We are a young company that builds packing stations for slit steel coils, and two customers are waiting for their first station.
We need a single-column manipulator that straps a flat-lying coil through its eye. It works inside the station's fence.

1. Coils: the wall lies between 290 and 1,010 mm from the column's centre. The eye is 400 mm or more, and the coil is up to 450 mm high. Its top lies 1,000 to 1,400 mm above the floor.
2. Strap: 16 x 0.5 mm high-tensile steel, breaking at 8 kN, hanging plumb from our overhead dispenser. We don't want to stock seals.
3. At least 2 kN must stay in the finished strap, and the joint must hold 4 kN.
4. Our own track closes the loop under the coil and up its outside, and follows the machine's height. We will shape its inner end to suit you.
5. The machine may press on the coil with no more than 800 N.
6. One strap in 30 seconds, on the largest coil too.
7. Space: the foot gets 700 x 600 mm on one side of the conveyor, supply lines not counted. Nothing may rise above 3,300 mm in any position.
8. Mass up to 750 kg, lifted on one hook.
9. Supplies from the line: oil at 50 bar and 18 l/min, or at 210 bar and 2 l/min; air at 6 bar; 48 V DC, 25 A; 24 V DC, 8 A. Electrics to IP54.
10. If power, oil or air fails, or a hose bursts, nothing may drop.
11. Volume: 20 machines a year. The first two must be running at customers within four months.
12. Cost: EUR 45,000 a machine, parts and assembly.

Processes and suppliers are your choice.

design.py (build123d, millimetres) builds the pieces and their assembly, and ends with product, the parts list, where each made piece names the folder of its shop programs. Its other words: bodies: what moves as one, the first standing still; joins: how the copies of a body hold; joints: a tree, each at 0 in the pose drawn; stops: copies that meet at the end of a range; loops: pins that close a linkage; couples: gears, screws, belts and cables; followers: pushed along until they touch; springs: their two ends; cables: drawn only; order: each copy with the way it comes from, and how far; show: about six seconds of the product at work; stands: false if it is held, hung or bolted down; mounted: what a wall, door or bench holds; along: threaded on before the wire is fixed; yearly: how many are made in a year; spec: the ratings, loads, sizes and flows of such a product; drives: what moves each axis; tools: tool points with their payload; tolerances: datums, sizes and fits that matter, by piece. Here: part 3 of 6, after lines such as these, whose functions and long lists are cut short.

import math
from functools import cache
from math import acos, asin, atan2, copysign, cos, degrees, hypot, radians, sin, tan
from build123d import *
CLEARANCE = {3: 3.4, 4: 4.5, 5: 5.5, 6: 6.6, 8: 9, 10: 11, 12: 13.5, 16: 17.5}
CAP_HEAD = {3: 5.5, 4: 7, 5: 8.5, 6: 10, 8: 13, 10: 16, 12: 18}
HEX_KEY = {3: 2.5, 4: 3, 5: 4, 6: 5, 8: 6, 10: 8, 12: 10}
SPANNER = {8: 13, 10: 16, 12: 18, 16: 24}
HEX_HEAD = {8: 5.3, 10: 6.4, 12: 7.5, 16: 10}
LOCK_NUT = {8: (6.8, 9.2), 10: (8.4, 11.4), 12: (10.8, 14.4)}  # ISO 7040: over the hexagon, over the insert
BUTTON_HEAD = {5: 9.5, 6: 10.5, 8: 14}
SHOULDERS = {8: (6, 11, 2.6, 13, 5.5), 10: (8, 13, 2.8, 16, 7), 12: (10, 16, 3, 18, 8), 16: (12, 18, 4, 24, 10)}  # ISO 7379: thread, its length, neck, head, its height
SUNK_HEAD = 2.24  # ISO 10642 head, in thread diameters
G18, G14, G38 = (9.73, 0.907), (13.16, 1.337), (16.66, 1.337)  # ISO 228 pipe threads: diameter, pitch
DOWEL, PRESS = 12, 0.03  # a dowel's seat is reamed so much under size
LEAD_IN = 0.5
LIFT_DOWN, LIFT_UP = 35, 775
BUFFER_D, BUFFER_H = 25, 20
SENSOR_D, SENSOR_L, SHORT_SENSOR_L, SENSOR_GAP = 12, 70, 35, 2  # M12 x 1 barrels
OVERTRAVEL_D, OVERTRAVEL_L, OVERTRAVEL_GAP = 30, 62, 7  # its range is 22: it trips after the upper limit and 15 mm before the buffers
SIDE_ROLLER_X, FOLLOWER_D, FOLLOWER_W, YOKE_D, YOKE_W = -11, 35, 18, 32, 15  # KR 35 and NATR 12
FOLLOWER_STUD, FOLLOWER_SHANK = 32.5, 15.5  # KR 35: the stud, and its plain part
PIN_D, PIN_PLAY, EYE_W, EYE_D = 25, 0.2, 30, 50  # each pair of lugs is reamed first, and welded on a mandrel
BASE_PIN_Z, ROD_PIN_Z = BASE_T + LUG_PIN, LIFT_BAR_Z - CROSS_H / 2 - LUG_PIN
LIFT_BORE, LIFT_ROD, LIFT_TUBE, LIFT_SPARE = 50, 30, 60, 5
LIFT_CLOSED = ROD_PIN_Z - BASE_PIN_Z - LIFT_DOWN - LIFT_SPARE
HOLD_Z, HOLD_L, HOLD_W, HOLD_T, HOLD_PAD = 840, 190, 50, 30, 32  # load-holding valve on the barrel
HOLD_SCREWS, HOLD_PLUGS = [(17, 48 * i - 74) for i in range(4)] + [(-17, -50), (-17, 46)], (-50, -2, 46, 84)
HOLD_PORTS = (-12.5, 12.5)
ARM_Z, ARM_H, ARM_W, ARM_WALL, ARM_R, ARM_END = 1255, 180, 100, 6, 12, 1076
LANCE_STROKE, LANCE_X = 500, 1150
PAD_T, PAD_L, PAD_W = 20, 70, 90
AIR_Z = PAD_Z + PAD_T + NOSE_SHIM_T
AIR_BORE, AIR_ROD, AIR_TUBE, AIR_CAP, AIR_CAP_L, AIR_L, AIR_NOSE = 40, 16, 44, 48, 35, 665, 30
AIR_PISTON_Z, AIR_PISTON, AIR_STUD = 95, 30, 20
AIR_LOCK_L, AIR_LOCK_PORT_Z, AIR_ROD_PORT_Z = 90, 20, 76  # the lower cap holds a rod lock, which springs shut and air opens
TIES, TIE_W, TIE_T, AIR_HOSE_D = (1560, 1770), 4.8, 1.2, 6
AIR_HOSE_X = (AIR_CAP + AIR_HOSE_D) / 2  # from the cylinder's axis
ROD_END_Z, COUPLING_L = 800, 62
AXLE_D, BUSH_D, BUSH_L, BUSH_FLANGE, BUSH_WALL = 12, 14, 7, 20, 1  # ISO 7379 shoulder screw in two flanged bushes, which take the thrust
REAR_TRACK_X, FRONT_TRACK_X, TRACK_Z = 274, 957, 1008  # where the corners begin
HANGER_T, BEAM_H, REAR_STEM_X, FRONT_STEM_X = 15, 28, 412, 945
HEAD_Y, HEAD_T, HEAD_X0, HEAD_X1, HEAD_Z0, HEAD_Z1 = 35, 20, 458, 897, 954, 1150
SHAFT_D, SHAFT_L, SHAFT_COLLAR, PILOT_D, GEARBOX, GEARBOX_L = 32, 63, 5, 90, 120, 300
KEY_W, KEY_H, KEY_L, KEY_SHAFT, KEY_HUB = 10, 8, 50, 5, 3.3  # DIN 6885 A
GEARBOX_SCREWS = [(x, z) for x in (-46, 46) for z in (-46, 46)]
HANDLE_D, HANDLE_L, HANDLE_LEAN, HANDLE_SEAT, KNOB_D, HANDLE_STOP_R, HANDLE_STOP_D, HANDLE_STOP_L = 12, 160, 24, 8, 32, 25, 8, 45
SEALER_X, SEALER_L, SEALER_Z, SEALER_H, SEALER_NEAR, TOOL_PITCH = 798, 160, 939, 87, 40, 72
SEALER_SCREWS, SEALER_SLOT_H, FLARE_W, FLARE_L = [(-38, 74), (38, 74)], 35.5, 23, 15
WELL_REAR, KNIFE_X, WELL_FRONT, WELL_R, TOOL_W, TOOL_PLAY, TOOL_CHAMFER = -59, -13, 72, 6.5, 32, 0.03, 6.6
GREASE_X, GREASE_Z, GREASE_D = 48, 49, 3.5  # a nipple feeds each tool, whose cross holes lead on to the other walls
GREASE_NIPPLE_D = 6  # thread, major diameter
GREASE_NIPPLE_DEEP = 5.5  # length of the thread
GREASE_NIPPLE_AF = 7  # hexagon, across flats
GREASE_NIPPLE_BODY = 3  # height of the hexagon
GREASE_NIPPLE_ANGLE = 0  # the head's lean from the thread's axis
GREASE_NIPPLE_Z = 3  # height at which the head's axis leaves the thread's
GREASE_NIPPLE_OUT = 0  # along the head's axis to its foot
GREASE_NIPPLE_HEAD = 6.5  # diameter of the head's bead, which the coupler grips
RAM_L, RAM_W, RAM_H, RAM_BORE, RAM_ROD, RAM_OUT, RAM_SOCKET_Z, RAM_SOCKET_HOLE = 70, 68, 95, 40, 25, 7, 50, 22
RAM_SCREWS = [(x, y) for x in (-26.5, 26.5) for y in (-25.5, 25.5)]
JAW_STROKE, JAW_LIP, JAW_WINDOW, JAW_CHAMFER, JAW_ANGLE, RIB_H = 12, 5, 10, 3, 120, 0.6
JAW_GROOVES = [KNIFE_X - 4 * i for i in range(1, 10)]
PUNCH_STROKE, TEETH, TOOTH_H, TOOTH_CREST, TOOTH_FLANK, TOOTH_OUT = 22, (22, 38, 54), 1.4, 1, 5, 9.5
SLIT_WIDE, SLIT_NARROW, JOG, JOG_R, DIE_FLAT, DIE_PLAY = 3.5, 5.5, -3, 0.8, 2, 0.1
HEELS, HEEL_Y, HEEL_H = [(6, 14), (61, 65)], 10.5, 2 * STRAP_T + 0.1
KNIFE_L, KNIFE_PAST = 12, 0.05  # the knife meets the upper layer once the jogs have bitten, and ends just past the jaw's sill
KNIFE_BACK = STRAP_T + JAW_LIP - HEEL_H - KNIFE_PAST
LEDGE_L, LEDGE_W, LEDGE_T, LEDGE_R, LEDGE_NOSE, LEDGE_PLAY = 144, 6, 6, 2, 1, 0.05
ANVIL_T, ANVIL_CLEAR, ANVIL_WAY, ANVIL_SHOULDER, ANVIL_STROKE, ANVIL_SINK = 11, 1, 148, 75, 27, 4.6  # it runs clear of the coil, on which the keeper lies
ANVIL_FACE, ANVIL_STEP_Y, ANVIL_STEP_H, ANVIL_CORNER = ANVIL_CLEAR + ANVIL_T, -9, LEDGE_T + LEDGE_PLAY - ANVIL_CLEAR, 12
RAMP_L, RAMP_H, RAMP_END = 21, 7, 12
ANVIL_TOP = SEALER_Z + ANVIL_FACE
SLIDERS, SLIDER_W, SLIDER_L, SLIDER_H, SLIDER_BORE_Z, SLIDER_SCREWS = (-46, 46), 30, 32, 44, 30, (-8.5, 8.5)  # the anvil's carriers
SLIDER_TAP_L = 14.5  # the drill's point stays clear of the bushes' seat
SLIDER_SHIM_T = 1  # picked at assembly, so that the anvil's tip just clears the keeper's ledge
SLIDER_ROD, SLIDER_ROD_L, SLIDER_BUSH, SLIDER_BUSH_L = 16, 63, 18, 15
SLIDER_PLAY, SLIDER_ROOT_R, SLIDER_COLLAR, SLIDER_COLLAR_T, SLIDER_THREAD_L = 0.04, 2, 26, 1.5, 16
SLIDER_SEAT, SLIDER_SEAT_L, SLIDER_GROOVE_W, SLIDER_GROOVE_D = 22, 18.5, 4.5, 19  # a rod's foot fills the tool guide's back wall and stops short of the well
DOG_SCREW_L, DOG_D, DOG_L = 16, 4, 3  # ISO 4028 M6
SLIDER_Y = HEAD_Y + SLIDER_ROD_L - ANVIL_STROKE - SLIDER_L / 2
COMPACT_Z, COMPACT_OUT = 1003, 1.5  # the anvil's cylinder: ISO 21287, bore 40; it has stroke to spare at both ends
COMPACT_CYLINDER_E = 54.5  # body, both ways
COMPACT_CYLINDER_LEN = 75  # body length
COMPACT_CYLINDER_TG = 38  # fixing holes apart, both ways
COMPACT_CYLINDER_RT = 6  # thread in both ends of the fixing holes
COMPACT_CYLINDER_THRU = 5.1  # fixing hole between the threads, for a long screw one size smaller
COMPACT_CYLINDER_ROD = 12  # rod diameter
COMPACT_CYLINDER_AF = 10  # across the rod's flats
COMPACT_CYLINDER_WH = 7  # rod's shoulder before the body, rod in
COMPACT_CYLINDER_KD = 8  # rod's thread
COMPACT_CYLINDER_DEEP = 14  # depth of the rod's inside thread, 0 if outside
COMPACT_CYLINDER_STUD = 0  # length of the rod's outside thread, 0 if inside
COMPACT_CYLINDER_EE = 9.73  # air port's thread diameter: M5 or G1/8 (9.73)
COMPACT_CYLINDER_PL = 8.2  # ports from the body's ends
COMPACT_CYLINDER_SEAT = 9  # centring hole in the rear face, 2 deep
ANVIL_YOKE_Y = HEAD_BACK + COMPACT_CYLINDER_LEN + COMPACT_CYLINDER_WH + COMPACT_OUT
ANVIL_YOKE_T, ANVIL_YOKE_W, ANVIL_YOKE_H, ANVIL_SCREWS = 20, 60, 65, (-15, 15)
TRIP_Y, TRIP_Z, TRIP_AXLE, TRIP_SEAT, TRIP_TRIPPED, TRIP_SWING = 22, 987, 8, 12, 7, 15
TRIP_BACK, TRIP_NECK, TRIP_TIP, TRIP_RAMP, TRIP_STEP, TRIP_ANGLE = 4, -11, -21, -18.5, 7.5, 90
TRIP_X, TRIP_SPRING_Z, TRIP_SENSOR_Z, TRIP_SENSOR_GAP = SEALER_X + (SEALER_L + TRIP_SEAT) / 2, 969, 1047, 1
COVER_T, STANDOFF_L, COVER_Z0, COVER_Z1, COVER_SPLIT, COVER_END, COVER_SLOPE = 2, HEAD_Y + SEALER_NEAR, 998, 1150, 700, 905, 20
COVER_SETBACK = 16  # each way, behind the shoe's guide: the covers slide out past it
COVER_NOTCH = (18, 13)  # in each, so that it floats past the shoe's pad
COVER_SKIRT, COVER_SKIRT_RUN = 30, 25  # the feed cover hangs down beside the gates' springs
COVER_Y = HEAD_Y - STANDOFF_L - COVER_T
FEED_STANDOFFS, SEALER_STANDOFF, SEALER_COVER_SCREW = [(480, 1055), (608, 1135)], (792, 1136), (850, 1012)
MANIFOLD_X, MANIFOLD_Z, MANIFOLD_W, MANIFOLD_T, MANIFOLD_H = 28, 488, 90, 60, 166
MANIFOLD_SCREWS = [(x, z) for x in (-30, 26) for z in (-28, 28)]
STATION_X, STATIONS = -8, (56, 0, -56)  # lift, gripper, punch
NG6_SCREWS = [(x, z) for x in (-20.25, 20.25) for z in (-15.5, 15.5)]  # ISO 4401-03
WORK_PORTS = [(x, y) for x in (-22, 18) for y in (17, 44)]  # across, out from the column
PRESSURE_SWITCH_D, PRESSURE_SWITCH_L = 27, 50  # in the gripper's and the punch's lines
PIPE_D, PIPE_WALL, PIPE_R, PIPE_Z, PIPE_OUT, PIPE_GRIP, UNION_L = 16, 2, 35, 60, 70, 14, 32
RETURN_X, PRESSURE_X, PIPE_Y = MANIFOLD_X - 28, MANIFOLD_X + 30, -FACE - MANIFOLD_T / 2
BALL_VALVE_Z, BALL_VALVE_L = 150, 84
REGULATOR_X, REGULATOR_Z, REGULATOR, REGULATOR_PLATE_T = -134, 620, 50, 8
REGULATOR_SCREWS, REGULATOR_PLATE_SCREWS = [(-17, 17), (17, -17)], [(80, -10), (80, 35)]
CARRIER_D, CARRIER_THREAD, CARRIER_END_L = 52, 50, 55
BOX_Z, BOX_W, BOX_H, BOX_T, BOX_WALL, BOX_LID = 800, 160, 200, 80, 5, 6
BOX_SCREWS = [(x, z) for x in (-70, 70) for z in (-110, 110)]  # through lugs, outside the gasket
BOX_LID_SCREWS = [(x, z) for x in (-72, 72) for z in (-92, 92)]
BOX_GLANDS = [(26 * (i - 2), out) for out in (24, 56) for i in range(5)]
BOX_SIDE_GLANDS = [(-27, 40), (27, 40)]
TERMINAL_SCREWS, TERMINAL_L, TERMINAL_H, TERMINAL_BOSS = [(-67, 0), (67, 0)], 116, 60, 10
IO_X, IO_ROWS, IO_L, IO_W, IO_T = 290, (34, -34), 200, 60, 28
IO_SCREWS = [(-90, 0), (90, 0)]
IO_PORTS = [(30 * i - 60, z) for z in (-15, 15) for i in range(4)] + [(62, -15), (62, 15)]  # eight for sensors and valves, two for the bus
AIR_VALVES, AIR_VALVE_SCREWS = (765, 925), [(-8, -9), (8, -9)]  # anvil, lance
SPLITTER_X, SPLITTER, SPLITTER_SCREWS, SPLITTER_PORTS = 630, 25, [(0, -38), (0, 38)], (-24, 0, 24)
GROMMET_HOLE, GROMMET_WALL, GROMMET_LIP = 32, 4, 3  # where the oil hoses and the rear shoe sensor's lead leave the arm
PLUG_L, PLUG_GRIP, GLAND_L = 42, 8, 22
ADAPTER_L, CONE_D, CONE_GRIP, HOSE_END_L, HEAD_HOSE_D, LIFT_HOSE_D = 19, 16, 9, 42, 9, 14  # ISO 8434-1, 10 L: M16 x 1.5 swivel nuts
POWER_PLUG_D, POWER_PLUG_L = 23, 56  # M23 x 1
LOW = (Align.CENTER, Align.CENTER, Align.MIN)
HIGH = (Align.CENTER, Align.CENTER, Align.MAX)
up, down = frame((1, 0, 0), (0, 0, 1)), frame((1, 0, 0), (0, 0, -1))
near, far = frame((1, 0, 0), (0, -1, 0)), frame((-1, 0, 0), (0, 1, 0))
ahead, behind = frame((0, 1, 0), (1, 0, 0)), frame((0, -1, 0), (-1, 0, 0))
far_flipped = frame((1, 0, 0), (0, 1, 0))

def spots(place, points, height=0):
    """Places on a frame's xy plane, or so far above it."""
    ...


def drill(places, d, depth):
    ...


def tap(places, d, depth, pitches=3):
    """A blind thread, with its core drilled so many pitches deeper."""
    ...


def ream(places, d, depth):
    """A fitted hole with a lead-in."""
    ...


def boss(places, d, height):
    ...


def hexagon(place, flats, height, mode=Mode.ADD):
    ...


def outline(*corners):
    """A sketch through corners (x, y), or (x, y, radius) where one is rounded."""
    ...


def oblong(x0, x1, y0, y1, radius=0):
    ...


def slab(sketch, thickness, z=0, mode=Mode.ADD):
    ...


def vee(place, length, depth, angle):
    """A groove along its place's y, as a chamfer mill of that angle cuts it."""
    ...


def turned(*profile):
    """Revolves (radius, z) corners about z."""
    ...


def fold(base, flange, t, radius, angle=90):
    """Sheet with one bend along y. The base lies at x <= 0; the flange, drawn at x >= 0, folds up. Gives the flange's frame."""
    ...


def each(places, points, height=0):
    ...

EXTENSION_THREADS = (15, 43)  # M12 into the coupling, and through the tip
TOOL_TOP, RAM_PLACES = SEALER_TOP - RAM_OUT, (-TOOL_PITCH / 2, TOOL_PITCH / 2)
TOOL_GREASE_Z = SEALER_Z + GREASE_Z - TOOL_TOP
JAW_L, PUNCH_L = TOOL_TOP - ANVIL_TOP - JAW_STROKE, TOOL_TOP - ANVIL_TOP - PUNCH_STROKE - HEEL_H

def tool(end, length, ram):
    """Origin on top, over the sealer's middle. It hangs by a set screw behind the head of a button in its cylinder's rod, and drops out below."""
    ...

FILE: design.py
def make_strap_gripper():
    """Its ribs hold the strap's end, while the upper layer slides back through the window, whose sill is the counter-knife."""
    with BuildPart() as jaw:
        tool(WELL_REAR, JAW_L, RAM_PLACES[0])
        extrude(Plane.YZ * oblong(-FLARE_W / 2, FLARE_W / 2, JAW_LIP - JAW_L, JAW_LIP + JAW_WINDOW - JAW_L, 3.2), SEALER_L, both=True, mode=Mode.SUBTRACT)
        vee(down(WELL_REAR, 0, -JAW_L), TOOL_W, JAW_CHAMFER, JAW_ANGLE)
        for x in JAW_GROOVES:
            vee(down(x, 0, -JAW_L), TOOL_W, RIB_H, JAW_ANGLE)
    return jaw.part


def slit(x, side, die=False):
    """What lies outside one jogged slit: a tooth, or with play its pocket in the die. Side -1 is the near edge, which sinks; +1 rises."""
    play, half, out = (DIE_PLAY, DIE_FLAT / 2 + TOOTH_FLANK + 1.5, TOOL_W / 2 + 2) if die else (0, TOOTH_CREST / 2 + TOOTH_FLANK, TOOTH_OUT)
    wide, narrow = SLIT_WIDE - play, SLIT_NARROW - play
    corners = [(half, out), (-half, out), (-half, narrow), (JOG - play, narrow, JOG_R - play), (JOG - play, wide, JOG_R + play), (half, wide)]
    return outline(*[(x + side * u, side * v, *radius) for u, v, *radius in corners])


def tooth_profile(x, side, die=False):
    crest = (DIE_FLAT if die else TOOTH_CREST) / 2
    return [(x - crest - TOOTH_FLANK, 0), (x - crest, side * TOOTH_H), (x + crest, side * TOOTH_H), (x + crest + TOOTH_FLANK, 0)]


def teeth(face, side):
    """On the face at that height: teeth along one edge of the strap, and the pockets for the other tool's along the other."""
    for x in TEETH:
        for edge, die in ((side, False), (-side, True)):
            with BuildPart(mode=Mode.PRIVATE) as tooth:
                extrude(Plane.XZ * outline(*tooth_profile(x, edge, die)), TOOL_W, both=True)
                slab(slit(x, edge, die), 2 * TOOTH_H + 2, -TOOTH_H - 1, Mode.INTERSECT)
            add(Pos(0, 0, face) * tooth.part, mode=Mode.SUBTRACT if die else Mode.ADD)


def make_sealing_punch():
    """The teeth lock the layers, the rear edge parts the upper one, and the heels land on the anvil."""
    knife, side = KNIFE_X + KNIFE_L, TOOL_W / 2 - TOOL_PLAY
    with BuildPart() as punch:
        tool(WELL_FRONT, PUNCH_L, RAM_PLACES[1])
        drill([ahead(WELL_FRONT, 0, TOOL_GREASE_Z)], GREASE_D - 0.5, WELL_FRONT - GREASE_X)
        extrude(Plane.XZ * outline((KNIFE_X, -PUNCH_L), (KNIFE_X, KNIFE_BACK - PUNCH_L), (knife, KNIFE_BACK - PUNCH_L), (knife + KNIFE_BACK, -PUNCH_L)),
                TOOL_W, both=True, mode=Mode.SUBTRACT)
        for rear, front in HEELS:
            for way in (-1, 1):
                slab(oblong(rear, front, way * HEEL_Y, way * side), HEEL_H, -PUNCH_L - HEEL_H)
        teeth(-PUNCH_L, -1)
    return punch.part


ANVIL_HOLES = [(x, SLIDER_Y + y) for x in SLIDERS for y in SLIDER_SCREWS] + [(x, ANVIL_YOKE_Y + ANVIL_YOKE_T / 2) for x in ANVIL_SCREWS]
RAMP = [(-ANVIL_WAY / 2, -RAMP_H), (RAMP_L - ANVIL_WAY / 2, 0)]  # from the anvil's face


def anvil_outline(stock=0):
    """The rear corner of its tip, where the ramp would leave a feather edge, is cut off."""
    x, tip = ANVIL_WAY / 2 - TOOL_PLAY + stock, -TOOL_W / 2 - stock
    half = [(x, ANVIL_SHOULDER), (ANVIL_YOKE_W / 2, ANVIL_SHOULDER, 20), (ANVIL_YOKE_W / 2, ANVIL_YOKE_Y + ANVIL_YOKE_T, 3)]
    return outline((x, tip), *half, *[(-u, *rest) for u, *rest in reversed(half)], (-x, tip + ANVIL_CORNER + 2 * stock), (ANVIL_CORNER - x + 2 * stock, tip))


def make_anvil():
    """Origin under the strap's line. It backs the jaw and is the die, whose pockets are open at the tip so that it can leave the joint."""
    tip, screws = -TOOL_W / 2, [down(x, y) for x, y in ANVIL_HOLES]
    with BuildPart() as anvil:
        slab(anvil_outline(), ANVIL_T)
        teeth(ANVIL_T, 1)
        extrude(near(0, RAMP_END, ANVIL_T) * outline(*RAMP, (-ANVIL_WAY / 2, 0)), RAMP_END - tip, dir=(0, -1, 0), mode=Mode.SUBTRACT)  # the returning end climbs it
        step = outline((tip, 0), (ANVIL_STEP_Y, 0), (ANVIL_STEP_Y, ANVIL_STEP_H, LEDGE_R), (tip + LEDGE_R, ANVIL_STEP_H), (tip, ANVIL_STEP_H + LEDGE_R))
        extrude(Plane.YZ * step, ANVIL_WAY, both=True, mode=Mode.SUBTRACT)
        drill(screws, CLEARANCE[8], ANVIL_T)
        drill(screws, BUTTON_HEAD[8] + 1, ANVIL_SINK)
    return anvil.part


def make_carrier_shim():
    with BuildPart() as shim:
        Box(SLIDER_W, SLIDER_L, SLIDER_SHIM_T, align=LOW)
        drill([up(0, y, SLIDER_SHIM_T) for y in SLIDER_SCREWS], CLEARANCE[8], SLIDER_SHIM_T)
    return shim.part


def make_carrier_rod():
    """Origin under its collar. Its thick foot is pressed into the tool guide and takes the bending of the sealing force; a dog-point screw in the groove keeps it in."""
    seat, groove, collar, journal = SLIDER_SEAT / 2, SLIDER_GROOVE_D / 2, SLIDER_COLLAR / 2, (SLIDER_ROD - SLIDER_PLAY) / 2
    inner, outer = ((way * SLIDER_GROOVE_W - SLIDER_SEAT_L) / 2 for way in (-1, 1))
    with BuildPart() as rod:
        turned((0, -SLIDER_SEAT_L), (seat - LEAD_IN, -SLIDER_SEAT_L), (seat, LEAD_IN - SLIDER_SEAT_L), (seat, inner), (groove, inner), (groove, outer), (seat, outer), (seat, 0),
               (collar, 0), (collar, SLIDER_COLLAR_T), (journal, SLIDER_COLLAR_T, SLIDER_ROOT_R), (journal, SLIDER_ROD_L - 1), (journal - 1, SLIDER_ROD_L), (0, SLIDER_ROD_L))
        tap([up(z=SLIDER_ROD_L)], 8, SLIDER_THREAD_L)
    return rod.part


def make_anvil_carrier():
    """It hangs the anvil from a rod in the tool guide, so that the sealing force closes within the guide."""
    with BuildPart() as block:
        Box(SLIDER_W, SLIDER_L, SLIDER_H, align=LOW)
        ream([far(0, SLIDER_L / 2, SLIDER_BORE_Z)], SLIDER_BUSH, SLIDER_L)
        tap([down(0, y) for y in SLIDER_SCREWS], 8, SLIDER_TAP_L, pitches=2)
    return block.part


def make_anvil_yoke():
    with BuildPart() as yoke:
        Box(ANVIL_YOKE_W, ANVIL_YOKE_T, ANVIL_YOKE_H, align=LOW)
        tap([down(x) for x in ANVIL_SCREWS], 8, 16)
        drill([far(0, ANVIL_YOKE_T / 2, COMPACT_Z - ANVIL_TOP)], CLEARANCE[8], ANVIL_YOKE_T)
    return yoke.part


TRIP_T, TRIP_FOOT, TRIP_THROAT, TRIP_WEDGE_TOP = TRIP_SEAT - 0.2, -41, -18, -14


def make_strap_stop():
    """Origin at the pivot, on the face toward the sealer; x runs to the far side. Its heel rests on the head plate, below the sensor's flag."""
    heel, top, mouth = HEAD_Y - TRIP_Y, TRIP_SENSOR_Z - TRIP_Z + 8, TRIP_RAMP + TRIP_STEP * tan(radians(TRIP_ANGLE / 2))
    with BuildPart() as lever:
        slab(outline((TRIP_TIP, TRIP_FOOT), (TRIP_BACK, TRIP_FOOT), (TRIP_BACK, -9, 7), (heel, 8), (heel, 30), (TRIP_BACK, 42, 7), (TRIP_BACK, top), (-TRIP_BACK, top, 3),
                     (TRIP_NECK, 4, 7), (TRIP_NECK, TRIP_THROAT, 7), (TRIP_TIP, TRIP_THROAT + TRIP_TIP - TRIP_NECK)), TRIP_T)
        extrude(near(0, TRIP_WEDGE_TOP) * outline((TRIP_TIP, 0), (mouth, 0), (TRIP_RAMP, TRIP_STEP), (TRIP_TIP, TRIP_STEP)), TRIP_WEDGE_TOP - TRIP_FOOT, dir=(0, -1, 0), mode=Mode.SUBTRACT)
        ream([down()], TRIP_AXLE + 0.1, TRIP_T)
    return lever.part


# A cover's outer face is its z = 0, and its y runs along the bend.
FEED_COVER = far(HEAD_X0, COVER_Y, COVER_Z0)
SEALER_COVER = far_flipped(COVER_END - 2 * COVER_T, COVER_Y, COVER_Z0 + 45) * Rot(0, 0, -COVER_SLOPE)


def on_cover(cover, points):
    return [tuple((cover.inverse() * Pos(x, COVER_Y, z)).position)[:2] for x, z in points]


def notched(cover, way):
    """A cover's top corner beside the shoe's pad, from the top edge on."""
    edge, (width, depth) = COVER_SPLIT + way * COVER_SETBACK, COVER_NOTCH
    return [(*corner, 3) for corner in on_cover(cover, [(edge + way * width, COVER_Z1), (edge + way * width, COVER_Z1 - depth), (edge, COVER_Z1 - depth)])]


def make_feed_cover():
    length, height, notch = COVER_SPLIT - COVER_SETBACK - FEED_COVER.position.X, COVER_Z1 - COVER_Z0, TRACK_Z + BEAM_H + 8 - COVER_Z0
    with BuildPart() as cover:
        fold(outline((0, 0), (0, height), *notched(FEED_COVER, -1), (-length, -COVER_SKIRT, 3), (-COVER_SKIRT_RUN, -COVER_SKIRT, 5), (-5, 0)),
             outline((0, 0), (15, 0, 3), (15, notch, 5), (STANDOFF_L + 10, notch, 3), (STANDOFF_L + 10, height, 3), (0, height)), COVER_T, COVER_T)
        drill(spots(up(), on_cover(FEED_COVER, FEED_STANDOFFS), COVER_T), CLEARANCE[6], COVER_T)
    return cover.part


def make_sealer_cover():
    slant = (COVER_Z1 - SEALER_COVER.position.Z) / cos(radians(COVER_SLOPE))
    low_left, low_right = on_cover(SEALER_COVER, [(COVER_SPLIT + COVER_SETBACK, COVER_Z0), (SEALER_COVER.position.X, COVER_Z0)])
    with BuildPart() as cover:
        fold(outline((0, 0), (*low_right, 3), (*low_left, 3), *reversed(notched(SEALER_COVER, 1)), (0, -slant)),
             outline((0, 0), (0, -slant), (42, -slant, 3), (42, 0, 3)), COVER_T, COVER_T)
        drill(spots(up(), on_cover(SEALER_COVER, [SEALER_STANDOFF, SEALER_COVER_SCREW]), COVER_T), CLEARANCE[6], COVER_T)
    return cover.part


# ---------------------------------------------------------------- Standard parts

def shank(d, length):
    turned((0, 0), (d / 2, 0), (d / 2, d / 10 - length), (0.4 * d, -length), (0, -length))


@cache
def make_cap_screw(d, length):
    with BuildPart() as screw:
        shank(d, length)
        boss([up()], CAP_HEAD[d], d)
        hexagon(up(z=0.45 * d), HEX_KEY[d], d, Mode.SUBTRACT)
    return screw.part


@cache
def make_button_screw(d, length):
    with BuildPart() as screw:
        shank(d, length)
        turned((0, 0), (BUTTON_HEAD[d] / 2, 0), (BUTTON_HEAD[d] / 2, 0.15 * d), (0.7 * d, 0.42 * d), (0.42 * d, 0.55 * d), (0, 0.55 * d))
        hexagon(up(z=0.15 * d), HEX_KEY[d] - 1, d, Mode.SUBTRACT)
    return screw.part


@cache
def make_sunk_screw(d, length):
    with BuildPart() as screw:
        shank(d, length)
        Cone(d / 2, SUNK_HEAD * d / 2, (SUNK_HEAD - 1) * d / 2, align=HIGH)
        hexagon(down(), HEX_KEY[d] - d // 5, 0.4 * d, Mode.SUBTRACT)
    return screw.part


@cache
def make_hex_bolt(d, length):
    with BuildPart() as bolt:
        shank(d, length)
        hexagon(up(), SPANNER[d], HEX_HEAD[d])
    return bolt.part


@cache
def make_nut(d, height, flats):
    with BuildPart() as nut:
        hexagon(up(), flats, height)
        drill([down()], d, height)
    return nut.part


@cache
def make_lock_nut(d):
    with BuildPart() as nut:
        hexagon(up(), SPANNER[d], LOCK_NUT[d][0])
        boss([up()], 0.9 * SPANNER[d], LOCK_NUT[d][1])
        drill([down()], d, LOCK_NUT[d][1])
    return nut.part


@cache
def make_ring(bore, outside, length):
    """A washer or a plain bush."""
    with BuildPart() as ring:
        boss([up()], outside, length)
        drill([down()], bore, length)
    return ring.part


@cache
def make_dowel(d, length):
    with BuildPart() as dowel:
        turned((0, 0), (0.4 * d, 0), (d / 2, d / 10), (d / 2, length - d / 10), (0.4 * d, length), (0, length))
    return dowel.part


@cache
def make_set_screw(d, length):
    with BuildPart() as screw:
        turned((0, 0), (d / 2, 0), (d / 2, 0.6 - length), (d / 2 - 0.6, -length), (0, -length))
        hexagon(down(), d / 2, 0.65 * d, Mode.SUBTRACT)
    return screw.part


def make_dog_screw():
    """ISO 4028."""
    with BuildPart() as screw:
        add(make_set_screw(6, DOG_SCREW_L - DOG_L))
        boss([up(z=-DOG_SCREW_L)], DOG_D, DOG_L)
    return screw.part


@cache
def make_shoulder_screw(d, length):
    """ISO 7379."""
    m, reach, neck, head, k = SHOULDERS[d]
    with BuildPart() as screw:
        turned((0, -reach), (0.4 * m, -reach), (m / 2, m / 10 - reach), (m / 2, -neck), (0.4 * m, -neck), (0.4 * m, 0), (d / 2 - 0.02, 0), (d / 2 - 0.02, length),
               (head / 2, length), (head / 2, length + k), (0, length + k))
        hexagon(down(z=length + k), d / 2, 0.62 * k, Mode.SUBTRACT)
    return screw.part


def make_flanged_bush():
    """Origin under its flange."""
    with BuildPart() as bush:
        boss([up()], BUSH_FLANGE, BUSH_WALL)
        boss([down()], BUSH_D + PRESS, BUSH_L - BUSH_WALL)
        drill([up(z=BUSH_WALL)], AXLE_D, BUSH_L)
    return bush.part


def make_grease_nipple_nipple():
    lean = math.radians(GREASE_NIPPLE_ANGLE)
    along = (math.sin(lean), 0, math.cos(lean))
    with BuildPart() as nipple:
        Cylinder(GREASE_NIPPLE_D / 2, GREASE_NIPPLE_DEEP, align=(Align.CENTER, Align.CENTER, Align.MAX))
        chamfer(nipple.edges().group_by(Axis.Z)[0], 0.6)
        with BuildSketch():
            RegularPolygon(GREASE_NIPPLE_AF / 2, 6, major_radius=False, rotation=30)  # a flat faces +x
        extrude(amount=GREASE_NIPPLE_BODY)
        with BuildSketch(Plane(origin=(0, 0, GREASE_NIPPLE_Z), x_dir=(along[2], 0, -along[0]), z_dir=(0, -1, 0))):  # half the head
            f = GREASE_NIPPLE_OUT
            Polygon((0, 0), (3, 0), (3, f), (2.45, f + 1.4), (2.45, f + 2.8), (GREASE_NIPPLE_HEAD / 2, f + 3.8), (GREASE_NIPPLE_HEAD / 2, f + 4.9), (1.6, f + 7.5), (0, f + 7.5), align=None)
        revolve(axis=Axis((0, 0, GREASE_NIPPLE_Z), along))
        with Locations(Plane(origin=(0, 0, GREASE_NIPPLE_Z), x_dir=(along[2], 0, -along[0]), z_dir=along).offset(GREASE_NIPPLE_OUT + 7.5)):
            Cylinder(1, 1, mode=Mode.SUBTRACT)
            with Locations((0, 0, -0.9)):
                Sphere(0.9)  # the ball that closes it
        with Locations((0, 0, -GREASE_NIPPLE_DEEP)):
            Cylinder(1.25, GREASE_NIPPLE_DEEP + GREASE_NIPPLE_Z, align=(Align.CENTER, Align.CENTER, Align.MIN), mode=Mode.SUBTRACT)
    return nipple.part


def make_key():
    with BuildPart() as key:
        with BuildSketch():
            SlotOverall(KEY_L, KEY_W)
        extrude(amount=KEY_H)
    return key.part


def make_release_handle():
    """Origin at the shoulder over its M10 stud."""
    reach = HANDLE_L - HANDLE_SEAT
    with BuildPart() as handle:
        shank(10, 14)
        boss([up()], HANDLE_D, reach)
        with Locations((0, 0, reach)):
            Sphere(KNOB_D / 2)
    return handle.part


def make_standoff():
    with BuildPart() as standoff:
        shank(6, 10)
        hexagon(up(), 10, STANDOFF_L)
        drill([up(z=STANDOFF_L)], 6, 14)
    return standoff.part


def make_eye_bolt():
    with BuildPart() as eye:
        shank(24, 36)
        turned((0, 0), (25, 0), (25, 8), (6, 18), (0, 18))
        with Locations(near(z=48)):
            Torus(35, 10)
    return eye.part


def make_buffer():
    with BuildPart() as buffer:
        shank(6, 18)
        boss([up()], BUFFER_D, BUFFER_H)
        drill([up(z=BUFFER_H)], 6, 6)
    return buffer.part


def make_follower_stud():
    """KR 35: M16 x 1.5 stud."""
    with BuildPart() as stud:
        shank(16, FOLLOWER_STUD)
        turned((0, 0), (13, 0), (13, 0.9), (10, 0.9), (10, 17.1), (13, 17.1), (13, 19.5), (0, 19.5))
        hexagon(up(z=13), 8, 8, Mode.SUBTRACT)
    return stud.part


def make_follower_ring():
    r, top = FOLLOWER_D / 2, FOLLOWER_W + 1
    with BuildPart() as ring:
        turned((10.03, 1), (r - 0.6, 1), (r, 1.6), (r, top - 0.6), (r - 0.6, top), (13.2, top), (13.2, top - 2), (10.03, top - 2))
    return ring.part


def make_yoke_sleeve(bore, width):
    """A track roller's inner ring and side washers."""
    half, r = width / 2, bore / 2
    with BuildPart() as sleeve:
        turned((r, -half), (r + 7, -half), (r + 7, 1.5 - half), (r + 3, 1.5 - half), (r + 3, half - 1.5), (r + 7, half - 1.5), (r + 7, half), (r, half))
    return sleeve.part


def make_yoke_ring(bore, width, d):
    half, r = width / 2, bore / 2
    side = [(r + 3.03, half - 1.6), (r + 7.2, half - 1.6), (r + 7.2, half - 0.5), (d / 2 - 0.6, half - 0.5), (d / 2, half - 1.1)]
    with BuildPart() as ring:
        turned(*[(u, -z) for u, z in reversed(side)], *side)
    return ring.part


# ---------------------------------------------------------------- Cylinders and motor

LIFT_NECK, LIFT_FLOOR, LIFT_PISTON = 32, 51, 40
LIFT_MOUTH, HOLD_UP, TRANSDUCER = LIFT_CLOSED - LIFT_NECK - 12, HOLD_Z - BASE_PIN_Z, behind(-LIFT_TUBE / 2 + 1, 0, 40)


def cylinder_eye(way):
    boss([near(y=EYE_W / 2)], EYE_D, EYE_W)
    with Locations((0, 0, way * LIFT_NECK / 2)):
        Box(0.8 * EYE_D, EYE_W, LIFT_NECK)
    drill([near(y=-EYE_W / 2)], PIN_D + 0.1, EYE_W)


def make_lift_barrel():
    """Origin at the base pin. Two transfer tubes lead from the valve's pad to the ends."""
    r, roof = LIFT_TUBE / 2, LIFT_FLOOR + LIFT_PISTON + LIFT_DOWN + LIFT_UP + 2 * LIFT_SPARE
    with BuildPart() as barrel:
        turned((0, LIFT_NECK), (r - 2, LIFT_NECK), (r, LIFT_NECK + 2), (r, LIFT_MOUTH - 2), (r - 2, LIFT_MOUTH), (0, LIFT_MOUTH))
        cylinder_eye(1)
        slab(oblong(-HOLD_PAD, 8, -HOLD_W / 2, r + 16), HOLD_L, HOLD_UP - HOLD_L / 2)
        boss([up(0, r + 8, LIFT_FLOOR + 5)], 12, roof - LIFT_FLOOR - 10)
        boss([far(0, r - 4, z) for z in (LIFT_FLOOR + 5, roof - 5)], 24, 22)
        boss([TRANSDUCER], SENSOR_D, 13)
        drill([up(z=roof)], LIFT_BORE, roof - LIFT_FLOOR)
        drill([up(z=LIFT_MOUTH)], LIFT_ROD + 0.1, LIFT_MOUTH - roof)
        drill(spots(behind(-HOLD_PAD, 0, HOLD_UP), HOLD_SCREWS), 6, 11)
    return barrel.part


def make_lift_rod():
    """Origin at the rod's pin."""
    foot = LIFT_FLOOR - LIFT_CLOSED
    with BuildPart() as rod:
        boss([up(z=foot)], LIFT_BORE - 0.1, LIFT_PISTON)
        boss([up(z=foot)], LIFT_ROD, 2 - LIFT_NECK - foot)
        cylinder_eye(-1)
    return rod.part


HOLD_PLUG_PLACES = [ahead(HOLD_W / 2, z, HOLD_T / 2) for z in HOLD_PLUGS]
HOLD_PORT_PLACES = [near(x, -HOLD_L / 2, HOLD_T / 2) for x in HOLD_PORTS]


def make_holding_valve():
    with BuildPart() as valve:
        Box(HOLD_W, HOLD_L, HOLD_T, align=LOW)
        drill(spots(up(), HOLD_SCREWS, HOLD_T), CLEARANCE[6], HOLD_T)
        drill(HOLD_PLUG_PLACES + HOLD_PORT_PLACES, G14[0], 13)
    return valve.part


AIR_PORTS = [up(z=AIR_L), far(0, AIR_CAP / 2, AIR_ROD_PORT_Z), far(0, AIR_CAP / 2, AIR_LOCK_PORT_Z)]  # down, up, rod lock


def make_air_barrel():
    """Origin at the shoulder behind its M30 x 1.5 nose."""
    tube, cap, roof = AIR_TUBE / 2, AIR_CAP / 2, AIR_PISTON_Z + AIR_PISTON + LANCE_STROKE
    with BuildPart() as barrel:
        turned((0, -PAD_T), (AIR_NOSE / 2, -PAD_T), (AIR_NOSE / 2, 0), (cap, 0), (cap, AIR_LOCK_L), (tube, AIR_LOCK_L), (tube, AIR_L - AIR_CAP_L),
               (cap, AIR_L - AIR_CAP_L), (cap, AIR_L - 2), (cap - 2, AIR_L), (0, AIR_L))
        drill([up(z=roof)], AIR_BORE, roof - AIR_PISTON_Z)
        drill([up(z=AIR_PISTON_Z)], AIR_ROD + 0.1, AIR_PISTON_Z + PAD_T)
        drill(AIR_PORTS, G18[0], 7)
        drill(AIR_PORTS[:1], 4, AIR_L - roof)
        drill(AIR_PORTS[1:], 4, 11)
        drill([up(0, 13, AIR_PISTON_Z)], 4, AIR_PISTON_Z - AIR_ROD_PORT_Z + 2)
    return barrel.part


def make_air_rod():
    """Origin at the shoulder over its M12 x 1.25 stud."""
    piston = AIR_Z + AIR_PISTON_Z - ROD_END_Z
    with BuildPart() as rod:
        shank(12, AIR_STUD)
        boss([up()], AIR_ROD, piston)
        boss([up(z=piston)], AIR_BORE - 0.1, AIR_PISTON)
    return rod.part


REED_OUT = AIR_TUBE / 2 + 6


def make_reed_switch():
    with BuildPart() as reed:
        boss([up(z=-4)], AIR_TUBE + 2, 8)
        slab(oblong(-5, 5, -REED_OUT - 5, 1 - AIR_TUBE / 2), 28, -14)
        drill([up(z=15)], AIR_TUBE, 30)
    return reed.part


def make_cable_tie():
    """Round the barrel and the air hose beside it."""
    with BuildPart() as tie:
        for grow, mode in ((TIE_T, Mode.ADD), (0, Mode.SUBTRACT)):
            barrel, hose = AIR_TUBE / 2 + grow, AIR_HOSE_D / 2 + grow
            lean = degrees(acos((barrel - hose) / AIR_HOSE_X))
            with BuildSketch():
                Circle(barrel)
                with Locations((AIR_HOSE_X, 0)):
                    Circle(hose)
                Polygon(*[Vector(x) + Vector(r).rotate(Axis.Z, way * lean) for x, r, way in ((0, barrel, -1), (AIR_HOSE_X, hose, -1), (AIR_HOSE_X, hose, 1), (0, barrel, 1))], align=None)
            extrude(amount=TIE_W, mode=mode)
    return tie.part


def make_rod_coupling():
    with BuildPart() as coupling:
        hexagon(up(), 19, COUPLING_L)
        boss([up(z=16)], 28, 30)
        drill([down()], 12, EXTENSION_THREADS[0] + 2)
        drill([up(z=COUPLING_L)], 12, AIR_STUD + 2)
    return coupling.part


RAM_FLOOR, RAM_PISTON, RAM_STROKE, RAM_SINK, RAM_THREAD_L = 25, 20, 25, 11, 16
RAM_SOCKET, RAM_SOCKET_L = far(0, RAM_W / 2, RAM_SOCKET_Z), 34


def make_ram_body():
    roof = RAM_FLOOR + RAM_STROKE + RAM_PISTON
    with BuildPart() as body:
        slab(oblong(-RAM_L / 2, RAM_L / 2, -RAM_W / 2, RAM_W / 2, 3), RAM_H)
        boss([RAM_SOCKET], SENSOR_D, RAM_SOCKET_L)
        drill([up(z=roof)], RAM_BORE, roof - RAM_FLOOR)
        drill([down()], RAM_ROD + 0.1, RAM_FLOOR)
        drill([up(z=RAM_H)], G14[0], 13)
        drill([up(z=RAM_H)], 5, RAM_H - roof)
        drill(spots(up(), RAM_SCREWS, RAM_H), CLEARANCE[8], RAM_H)
        drill(spots(up(), RAM_SCREWS, RAM_H), 14, RAM_SINK)
    return body.part


def make_ram_rod():
    piston = RAM_OUT + RAM_FLOOR + RAM_STROKE
    with BuildPart() as rod:
        boss([up()], RAM_ROD, piston)
        boss([up(z=piston)], RAM_BORE - 0.1, RAM_PISTON)
        drill([down()], 8, RAM_THREAD_L)
    return rod.part


COMPACT_PORTS = [near(0, -COMPACT_CYLINDER_E / 2, z) for z in (COMPACT_CYLINDER_PL, COMPACT_CYLINDER_LEN - COMPACT_CYLINDER_PL)]

def make_compact_cylinder_body():
    cap, half = 2 * COMPACT_CYLINDER_PL, COMPACT_CYLINDER_E / 2
    corners = [(x, y) for x in (-COMPACT_CYLINDER_TG / 2, COMPACT_CYLINDER_TG / 2) for y in (-COMPACT_CYLINDER_TG / 2, COMPACT_CYLINDER_TG / 2)]
    low, high = (Align.CENTER, Align.CENTER, Align.MIN), (Align.CENTER, Align.CENTER, Align.MAX)
    with BuildPart() as body:
        for z, side, height in ((0, COMPACT_CYLINDER_E, cap), (cap, COMPACT_CYLINDER_E - 0.6, COMPACT_CYLINDER_LEN - 2 * cap), (COMPACT_CYLINDER_LEN - cap, COMPACT_CYLINDER_E, cap)):  # cap, barrel, cap
            with BuildSketch(Plane.XY.offset(z)):
                RectangleRounded(side, side, 0.1 * COMPACT_CYLINDER_E)
            extrude(amount=height)
        with BuildSketch(Plane.XY.offset(cap)):  # T-grooves for sensors, on three sides of the barrel
            with Locations((half - 1, 0), (1 - half, 0)):
                Rectangle(3, 5.2)
            with Locations((half - 3.4, 0), (3.4 - half, 0)):
                Rectangle(2.2, 6.4)
            with Locations((0, half - 1)):
                Rectangle(5.2, 3)
            with Locations((0, half - 3.4)):
                Rectangle(6.4, 2.2)
        extrude(amount=COMPACT_CYLINDER_LEN - 2 * cap, mode=Mode.SUBTRACT)
        with Locations(*[(x, y, 0) for x, y in corners]):
            Cylinder(COMPACT_CYLINDER_THRU / 2, COMPACT_CYLINDER_LEN, align=low, mode=Mode.SUBTRACT)
            Cylinder(COMPACT_CYLINDER_RT / 2, 2 * COMPACT_CYLINDER_RT, align=low, mode=Mode.SUBTRACT)
        with Locations(*[(x, y, COMPACT_CYLINDER_LEN) for x, y in corners]):
            Cylinder(COMPACT_CYLINDER_RT / 2, 2 * COMPACT_CYLINDER_RT, align=high, mode=Mode.SUBTRACT)
        with Locations(*[Location((0, -half, z), (90, 0, 0)) for z in (COMPACT_CYLINDER_PL, COMPACT_CYLINDER_LEN - COMPACT_CYLINDER_PL)]):
            Cylinder(COMPACT_CYLINDER_EE / 2, 4.5 if COMPACT_CYLINDER_EE == 5 else 7.5, align=high, mode=Mode.SUBTRACT)  # air ports
        Cylinder(COMPACT_CYLINDER_SEAT / 2, 2, align=low, mode=Mode.SUBTRACT)
        with Locations((0, 0, COMPACT_CYLINDER_LEN)):
            Cylinder(COMPACT_CYLINDER_ROD / 2 + 0.1, COMPACT_CYLINDER_LEN - cap, align=high, mode=Mode.SUBTRACT)
            Cylinder(COMPACT_CYLINDER_ROD / 2 + 2, 1, align=high, mode=Mode.SUBTRACT)  # the rod seal's seat
    return body.part


def make_compact_cylinder_rod():
    top = COMPACT_CYLINDER_LEN + COMPACT_CYLINDER_WH
    low, high = (Align.CENTER, Align.CENTER, Align.MIN), (Align.CENTER, Align.CENTER, Align.MAX)
    with BuildPart() as rod:
        with Locations((0, 0, top)):
            Cylinder(COMPACT_CYLINDER_ROD / 2, top - 2 * COMPACT_CYLINDER_PL - 0.5, align=high)
        chamfer(rod.faces().sort_by(Axis.Z)[-1].edges(), 0.5)
        with Locations((COMPACT_CYLINDER_AF / 2 + 5, 0, top), (-COMPACT_CYLINDER_AF / 2 - 5, 0, top)):
            Box(10, COMPACT_CYLINDER_ROD, COMPACT_CYLINDER_WH - 1, align=high, mode=Mode.SUBTRACT)  # flats for a spanner
        with Locations((0, 0, top)):
            if COMPACT_CYLINDER_STUD:
                Cylinder(COMPACT_CYLINDER_KD / 2, COMPACT_CYLINDER_STUD, align=low)
            else:
                Cylinder(COMPACT_CYLINDER_KD / 2, COMPACT_CYLINDER_DEEP, align=high, mode=Mode.SUBTRACT)
    return rod.part


SLOT_SWITCH_L, SLOT_SWITCH_H = 20, 4.5
SLOT_SWITCHES = [side(way * (COMPACT_CYLINDER_E / 2 - SLOT_SWITCH_H), 0, COMPACT_CYLINDER_LEN / 2 + way * (SLOT_SWITCH_L / 2 + 0.5)) for side, way in ((behind, -1), (ahead, 1))]


def make_slot_switch():
    """It drops into the cylinder's T-groove."""
    with BuildPart() as switch:
        Box(5.2, SLOT_SWITCH_L, SLOT_SWITCH_H, align=LOW)
    return switch.part


GEARBOX_FLANGE, GEARBOX_BODY, GEARBOX_D, MOTOR = 15, 100, 110, 80
MOTOR_SOCKET, KEY_Z, SHAFT_THREAD_L = far(0, MOTOR / 2, 22 - GEARBOX_L), (SHAFT_COLLAR + SHAFT_L) / 2, 28


def make_gearmotor():
    """Origin on its mounting face."""
    with BuildPart() as motor:
        slab(oblong(-GEARBOX / 2, GEARBOX / 2, -GEARBOX / 2, GEARBOX / 2, 6), GEARBOX_FLANGE, -GEARBOX_FLANGE)
        boss([up()], PILOT_D - 0.03, 4)
        boss([down()], GEARBOX_D, GEARBOX_FLANGE + GEARBOX_BODY)
        slab(oblong(-MOTOR / 2, MOTOR / 2, -MOTOR / 2, MOTOR / 2, 8), GEARBOX_L - GEARBOX_FLANGE - GEARBOX_BODY, -GEARBOX_L)
        boss([MOTOR_SOCKET], POWER_PLUG_D, 12)
        drill(spots(up(), GEARBOX_SCREWS), CLEARANCE[8], GEARBOX_FLANGE)
        drill([up(z=4)], 40.05, 54)
        drill([up(z=-49.9)], 70.2, 15.2)
    return motor.part


def make_gearmotor_shaft():
    with BuildPart() as shaft:
        turned((0, -65), (35, -65), (35, -50), (20, -50), (20, SHAFT_COLLAR), (SHAFT_D / 2, SHAFT_COLLAR), (SHAFT_D / 2, SHAFT_L - 1), (SHAFT_D / 2 - 1, SHAFT_L), (0, SHAFT_L))
        with BuildSketch(Plane.YZ.offset(SHAFT_D / 2 - KEY_SHAFT)):
            with Locations((0, KEY_Z)):
                SlotOverall(KEY_L, KEY_W, rotation=90)
        extrude(amount=KEY_H, mode=Mode.SUBTRACT)
        drill([up(z=SHAFT_L)], 12, SHAFT_THREAD_L)
    return shaft.part


# ---------------------------------------------------------------- Valves and fittings

NG6_L, NG6_W, COIL_D, COIL_L, MANIFOLD_SINK = 68, 46, 44, 62, 10
MANIFOLD_TOP_PORTS = [far(x, MANIFOLD_H / 2, out) for x, out in WORK_PORTS]
MANIFOLD_FOOT_PORTS = [near(x - MANIFOLD_X, -MANIFOLD_H / 2, MANIFOLD_T / 2) for x in (RETURN_X, PRESSURE_X)]
MANIFOLD_SIDE_PORTS = [behind(-MANIFOLD_W / 2, z, MANIFOLD_T / 2) for z in STATIONS[1:]]
MANIFOLD_STATIONS = [up(STATION_X, z, MANIFOLD_T) for z in STATIONS]


def make_manifold():
    with BuildPart() as block:
        Box(MANIFOLD_W, MANIFOLD_H, MANIFOLD_T, align=LOW)
        drill(spots(up(), MANIFOLD_SCREWS, MANIFOLD_T), CLEARANCE[8], MANIFOLD_T)
        drill(spots(up(), MANIFOLD_SCREWS, MANIFOLD_T), 14.5, MANIFOLD_SINK)
        drill(each(MANIFOLD_STATIONS, NG6_SCREWS), 5, 10)
        drill(MANIFOLD_TOP_PORTS + MANIFOLD_SIDE_PORTS, G14[0], 13)
        drill(MANIFOLD_FOOT_PORTS, G38[0], 13)
    return block.part


NG6_COILS = [behind(-NG6_L / 2, 0, NG6_W / 2), ahead(NG6_L / 2, 0, NG6_W / 2)]


def make_oil_valve():
    with BuildPart() as valve:
        slab(oblong(-NG6_L / 2, NG6_L / 2, -NG6_W / 2, NG6_W / 2, 3), NG6_W)
        drill(spots(up(), NG6_SCREWS, NG6_W), CLEARANCE[5], NG6_W)
        drill(spots(up(), NG6_SCREWS, NG6_W), 9.5, 4)
    return valve.part


def make_pressure_switch():
    with BuildPart() as switch:
        shank(G14[0], 12)
        hexagon(up(), PRESSURE_SWITCH_D, 10)
        boss([up()], PRESSURE_SWITCH_D - 1, PRESSURE_SWITCH_L)
        boss([up(z=PRESSURE_SWITCH_L)], SENSOR_D, 12)
        drill([down(z=-12)], 4, 16)
    return switch.part


def make_valve_coil():
    with BuildPart() as coil:
        turned((0, 0), (COIL_D / 2, 0), (COIL_D / 2, COIL_L - 10, 3), (14, COIL_L - 10), (14, COIL_L, 2), (SENSOR_D / 2, COIL_L), (SENSOR_D / 2, COIL_L + 12), (0, COIL_L + 12))
    return coil.part


@cache
def make_fitting(thread, thread_l, flats, body, length, tube, grip):
    """A straight fitting: stud, hexagon, and a socket for its tube or hose."""
    with BuildPart() as fitting:
        shank(thread, thread_l)
        hexagon(up(), flats, 6)
        boss([up()], body, length)
        drill([up(z=length)], tube, grip)
        drill([up(z=length)], 0.45 * thread, length + thread_l)
    return fitting.part


PUSH_IN_L, ELBOW_H, ELBOW_REACH = 24, 34, 30
PIPE_UNION = (G38[0], 12, 24, 24, UNION_L, PIPE_D, PIPE_GRIP)
LARGE_PUSH_IN = (G14[0], 7, 17, 16.8, PUSH_IN_L, 10, 18)
SMALL_PUSH_IN = (G18[0], 6, 13, 12.8, PUSH_IN_L, 6, 17)
SILENCER = (G18[0], 6, 13, 11, 18, 5, 2)
GLAND = (16, 8, 20, 19, GLAND_L, 10.2, GLAND_L + 8)


def make_port_adapter():
    """G1/4 stud, and a 24 degree cone for a hose's swivel nut."""
    with BuildPart() as adapter:
        shank(G14[0], 11)
        hexagon(up(), 19, 8)
        boss([up()], CONE_D, ADAPTER_L)
        drill([up(z=ADAPTER_L)], 7, ADAPTER_L + 11)
    return adapter.part


def make_hose_end(hose):
    """Origin where the adapter's cone meets it. The nut turns on the swaged tail."""
    with BuildPart() as end:
        hexagon(up(z=-CONE_GRIP), 19, CONE_GRIP + 6)
        boss([up()], 12, 12)
        boss([up(z=12)], hose + 6, HOSE_END_L - 12)
        drill([down(z=-CONE_GRIP)], CONE_D, CONE_GRIP)
        drill([up(z=HOSE_END_L)], hose, 22)
        drill([up(z=HOSE_END_L)], hose / 2, HOSE_END_L)
    return end.part


def make_speed_controller():
    with BuildPart() as elbow:
        shank(G18[0], 6)
        hexagon(up(), 13, 8)
        turned((0, 0), (6, 0), (6, 18), (10, 18), (10, ELBOW_H + 12), (3, ELBOW_H + 12), (3, ELBOW_H + 30), (5, ELBOW_H + 30), (5, ELBOW_H + 36), (0, ELBOW_H + 36))
        boss([ahead(0, 0, ELBOW_H)], 12.8, ELBOW_REACH)
        drill([ahead(ELBOW_REACH, 0, ELBOW_H)], 6, ELBOW_REACH + 3)
        drill([down(z=-6)], 4.2, ELBOW_H + 6)
    return elbow.part


BRANCH_H, BRANCH_REACH, BRANCH_L = 18, 26, 46
BRANCH, ELBOW = far(0, 0, BRANCH_H), ahead(0, 0, ELBOW_H)


def make_branch_fitting():
    """G1/8, with one 6 mm socket in line and one to the side."""
    with BuildPart() as fitting:
        shank(G18[0], 6)
        hexagon(up(), 13, 6)
        boss([up()], 12.8, BRANCH_L)
        boss([BRANCH], 12, BRANCH_REACH)
        drill([up(z=BRANCH_L), BRANCH * up(z=BRANCH_REACH)], 6, 17)
        drill([up(z=BRANCH_L)], 4.4, BRANCH_L + 6)
        drill([BRANCH * up(z=BRANCH_REACH)], 4, BRANCH_REACH)
    return fitting.part


def make_screw_plug():
    with BuildPart() as plug:
        shank(G14[0], 12)
        boss([up()], 18, 3)
        hexagon(up(z=-4), 6, 7, Mode.SUBTRACT)
    return plug.part


BALL_VALVE_W, BALL_VALVE_STEM = 32, 55


def make_ball_valve():
    """The pipes lie along z, the stem along -y."""
    half = BALL_VALVE_L / 2
    with BuildPart() as valve:
        Box(BALL_VALVE_W, BALL_VALVE_W, 44)
        hexagon(up(z=-half), 24, BALL_VALVE_L)
        drill([up(z=half), down(z=-half)], PIPE_D, PIPE_GRIP)
        drill([up(z=half)], 10, BALL_VALVE_L)
        Sphere(10.05, mode=Mode.SUBTRACT)
        drill([near(y=-BALL_VALVE_W / 2)], 8.05, BALL_VALVE_W / 2)
    return valve.part


def make_ball_valve_lever():
    with BuildPart() as lever:
        Sphere(10, rotation=(0, 90, 0))
        boss([near()], 8, BALL_VALVE_STEM)
        boss([ahead(-10, -BALL_VALVE_STEM)], 11, 95)
        drill([ahead(12)], 9, 24)
    return lever.part


COUPLER_L = 52


def make_oil_coupler():
    """ISO 16028 flat-face nipple, with a cutting-ring end."""
    with BuildPart() as coupler:
        hexagon(up(z=-PIPE_GRIP), 24, 24)
        turned((0, 0), (11, 0), (11, 18), (9, 20), (9, 24), (10, 25), (10, COUPLER_L - PIPE_GRIP), (0, COUPLER_L - PIPE_GRIP))
        drill([down(z=-PIPE_GRIP)], PIPE_D, PIPE_GRIP)
        drill([down()], 9, COUPLER_L)
    return coupler.part


RETURN_CONE = 26


def make_return_union():
    """Open screw union for the return hose: no pressure hose fits it, and it cannot shut the line."""
    end = COUPLER_L - PIPE_GRIP
    with BuildPart() as union:
        hexagon(up(z=-PIPE_GRIP), 24, 24)
        boss([up()], 22, 16)
        hexagon(up(z=16), 27, 10)
        boss([up(z=26)], RETURN_CONE, end - 26)
        drill([down(z=-PIPE_GRIP)], PIPE_D, PIPE_GRIP)
        drill([down()], PIPE_D - 2 * PIPE_WALL, COUPLER_L)
    return union.part


REGULATOR_PORTS = [behind(-REGULATOR / 2, 0, REGULATOR / 2), ahead(REGULATOR / 2, 0, REGULATOR / 2), up(z=REGULATOR)]  # in, out, gauge


def make_regulator():
    with BuildPart() as regulator:
        Box(REGULATOR, REGULATOR, REGULATOR, align=LOW)
        boss([far(0, REGULATOR / 2, REGULATOR / 2)], 32, 40)
        boss([near(0, -REGULATOR / 2, REGULATOR / 2 + 3)], 38, 50)
        drill(spots(up(), REGULATOR_SCREWS, REGULATOR), CLEARANCE[5], REGULATOR)
        drill(REGULATOR_PORTS, G14[0], 14)
        drill(REGULATOR_PORTS[:1], 8, REGULATOR)
        drill(REGULATOR_PORTS[2:], 4, REGULATOR / 2)
    return regulator.part


def make_gauge():
    with BuildPart() as gauge:
        shank(G14[0], 11)
        slab(oblong(-7, 7, -7, 7), 8)
        turned((0, 8), (31, 8, 2), (31, 35.5, 1), (28, 35.5), (28, 34), (0, 34))
    return gauge.part


AIR_VALVE_T, AIR_VALVE_HALF = 18, 13.5
AIR_VALVE_OUTLETS = [far(x, AIR_VALVE_HALF, AIR_VALVE_T / 2) for x in (-9.5, 9.5)]
AIR_VALVE_INLET, *AIR_VALVE_EXHAUSTS = [near(x, -AIR_VALVE_HALF, AIR_VALVE_T / 2) for x in (0, -16, 16)]
AIR_VALVE_SOCKET = up(58, 0, AIR_VALVE_T)


def make_air_valve():
    with BuildPart() as valve:
        slab(oblong(-35, 42, -AIR_VALVE_HALF, AIR_VALVE_HALF), AIR_VALVE_T)
        slab(oblong(42, 76, -13, 13, 3), AIR_VALVE_T)
        boss([AIR_VALVE_SOCKET], SENSOR_D, 12)
        drill(spots(up(), AIR_VALVE_SCREWS, AIR_VALVE_T), CLEARANCE[3], AIR_VALVE_T)
        drill(AIR_VALVE_OUTLETS + AIR_VALVE_EXHAUSTS + [AIR_VALVE_INLET], G18[0], 8)
    return valve.part


SPLITTER_INLET, *SPLITTER_OUTLETS = [behind(-SPLITTER / 2, z, SPLITTER / 2) for z in SPLITTER_PORTS]


def make_air_splitter():
    with BuildPart() as block:
        Box(SPLITTER, 90, SPLITTER, align=LOW)
        drill(spots(up(), SPLITTER_SCREWS, SPLITTER), CLEARANCE[5], SPLITTER)
        drill([SPLITTER_INLET], G14[0], 13)
        drill(SPLITTER_OUTLETS, G18[0], 13)
        drill([far(0, 28, SPLITTER / 2)], 8, 56)
    return block.part


# ---------------------------------------------------------------- Electrics

@cache
def make_sensor(length):
    """Origin on its sensing face."""
    with BuildPart() as sensor:
        boss([up()], SENSOR_D, length)
    return sensor.part


def make_overtravel_switch():
    """Origin on its sensing face."""
    with BuildPart() as sensor:
        boss([up()], OVERTRAVEL_D, OVERTRAVEL_L)
        boss([up(z=OVERTRAVEL_L)], SENSOR_D, 12)
    return sensor.part


def make_port_cap():
    """Origin where the socket's end meets it."""
    with BuildPart() as cap:
        turned((0, 0), (SENSOR_D / 2, 0), (SENSOR_D / 2, -PLUG_GRIP), (7.5, -PLUG_GRIP), (7.5, 3, 1), (0, 3))
    return cap.part


def make_plug():
    """M12 A-coded. Origin where the socket's end meets it."""
    with BuildPart() as plug:
        turned((0, 0), (SENSOR_D / 2, 0), (SENSOR_D / 2, -PLUG_GRIP), (7.5, -PLUG_GRIP), (7.5, 4), (6.5, 4), (6.5, 22), (4.5, PLUG_L - PLUG_GRIP), (0, PLUG_L - PLUG_GRIP))
    return plug.part


def make_power_plug():
    """Origin where the socket's end meets it."""
    with BuildPart() as plug:
        turned((0, 0), (POWER_PLUG_D / 2, 0), (POWER_PLUG_D / 2, -PLUG_GRIP), (14, -PLUG_GRIP), (14, 10), (12, 10), (12, 42), (8, POWER_PLUG_L), (0, POWER_PLUG_L))
    return plug.part


def make_io_block():
    with BuildPart() as block:
        slab(oblong(-IO_L / 2, IO_L / 2, -IO_W / 2, IO_W / 2, 8), 10)
        slab(oblong(20 - IO_L / 2, IO_L / 2 - 20, -IO_W / 2, IO_W / 2, 4), IO_T)
        boss(spots(up(), IO_PORTS, IO_T), SENSOR_D, 12)
        drill(spots(up(), IO_SCREWS, 10), CLEARANCE[5], 10)
    return block.part


BOX_GLAND_PLACES = [near(x, -BOX_H / 2, out) for x, out in BOX_GLANDS] + [ahead(BOX_W / 2, y, out) for y, out in BOX_SIDE_GLANDS]


def make_junction_box():
    x, y = BOX_W / 2, BOX_H / 2
    with BuildPart() as box:
        slab(oblong(-x, x, -y, y, 8), BOX_T)
        for u in {u for u, _ in BOX_SCREWS}:
            slab(oblong(u - 8, u + 8, -y - 20, y + 20, 4), BOX_WALL)
        slab(oblong(BOX_WALL - x, x - BOX_WALL, BOX_WALL - y, y - BOX_WALL, 3), BOX_T, BOX_WALL, Mode.SUBTRACT)
        boss(spots(up(), BOX_LID_SCREWS), 13, BOX_T)
        drill(spots(up(), BOX_LID_SCREWS, BOX_T), 5, 14)
        drill(spots(up(), BOX_SCREWS, BOX_WALL), CLEARANCE[6], BOX_WALL)
        boss(spots(up(), TERMINAL_SCREWS), 12, TERMINAL_BOSS)
        drill(spots(up(), TERMINAL_SCREWS, TERMINAL_BOSS), 5, 7.5)
        drill(BOX_GLAND_PLACES, 16, BOX_WALL)
    return box.part


def make_box_lid():
    with BuildPart() as lid:
        slab(oblong(-BOX_W / 2, BOX_W / 2, -BOX_H / 2, BOX_H / 2, 8), BOX_LID)
        drill(spots(up(), BOX_LID_SCREWS, BOX_LID), CLEARANCE[5], BOX_LID)
    return lid.part


def make_terminal_row():
    """Double-deck terminals on a 35 mm DIN rail."""
    with BuildPart() as row:
        slab(oblong(-73, 73, -17.5, 17.5), 4)
        with Locations(*[(13 * (i - 4), 0, 4) for i in range(9)]):
            Box(12.4, TERMINAL_H, 58, align=LOW)
        drill(spots(up(), TERMINAL_SCREWS, 4), CLEARANCE[5], 4)
    return row.part


def make_grommet(hole):
    bore, neck, rim = hole / 2 - GROMMET_WALL, hole / 2, hole / 2 + GROMMET_LIP
    with BuildPart() as grommet:
        turned((bore, GROMMET_LIP), (rim, GROMMET_LIP, 2), (rim, 0), (neck, 0), (neck, -ARM_WALL), (rim - 1, -ARM_WALL), (neck - 1, -ARM_WALL - GROMMET_LIP), (bore, -ARM_WALL - GROMMET_LIP))
    return grommet.part


def make_carrier_end():
    bore = CARRIER_THREAD / 2 - 4
    with BuildPart() as end:
        turned((bore, -16), (CARRIER_THREAD / 2, -16), (CARRIER_THREAD / 2, 0), (33, 0), (33, 12), (30, 14), (30, CARRIER_END_L, 2),
               (CARRIER_D / 2, CARRIER_END_L), (CARRIER_D / 2, 15), (bore, 15))
    return end.part


LINE_PLUG_D, LINE_PLUG_L = 34, 105
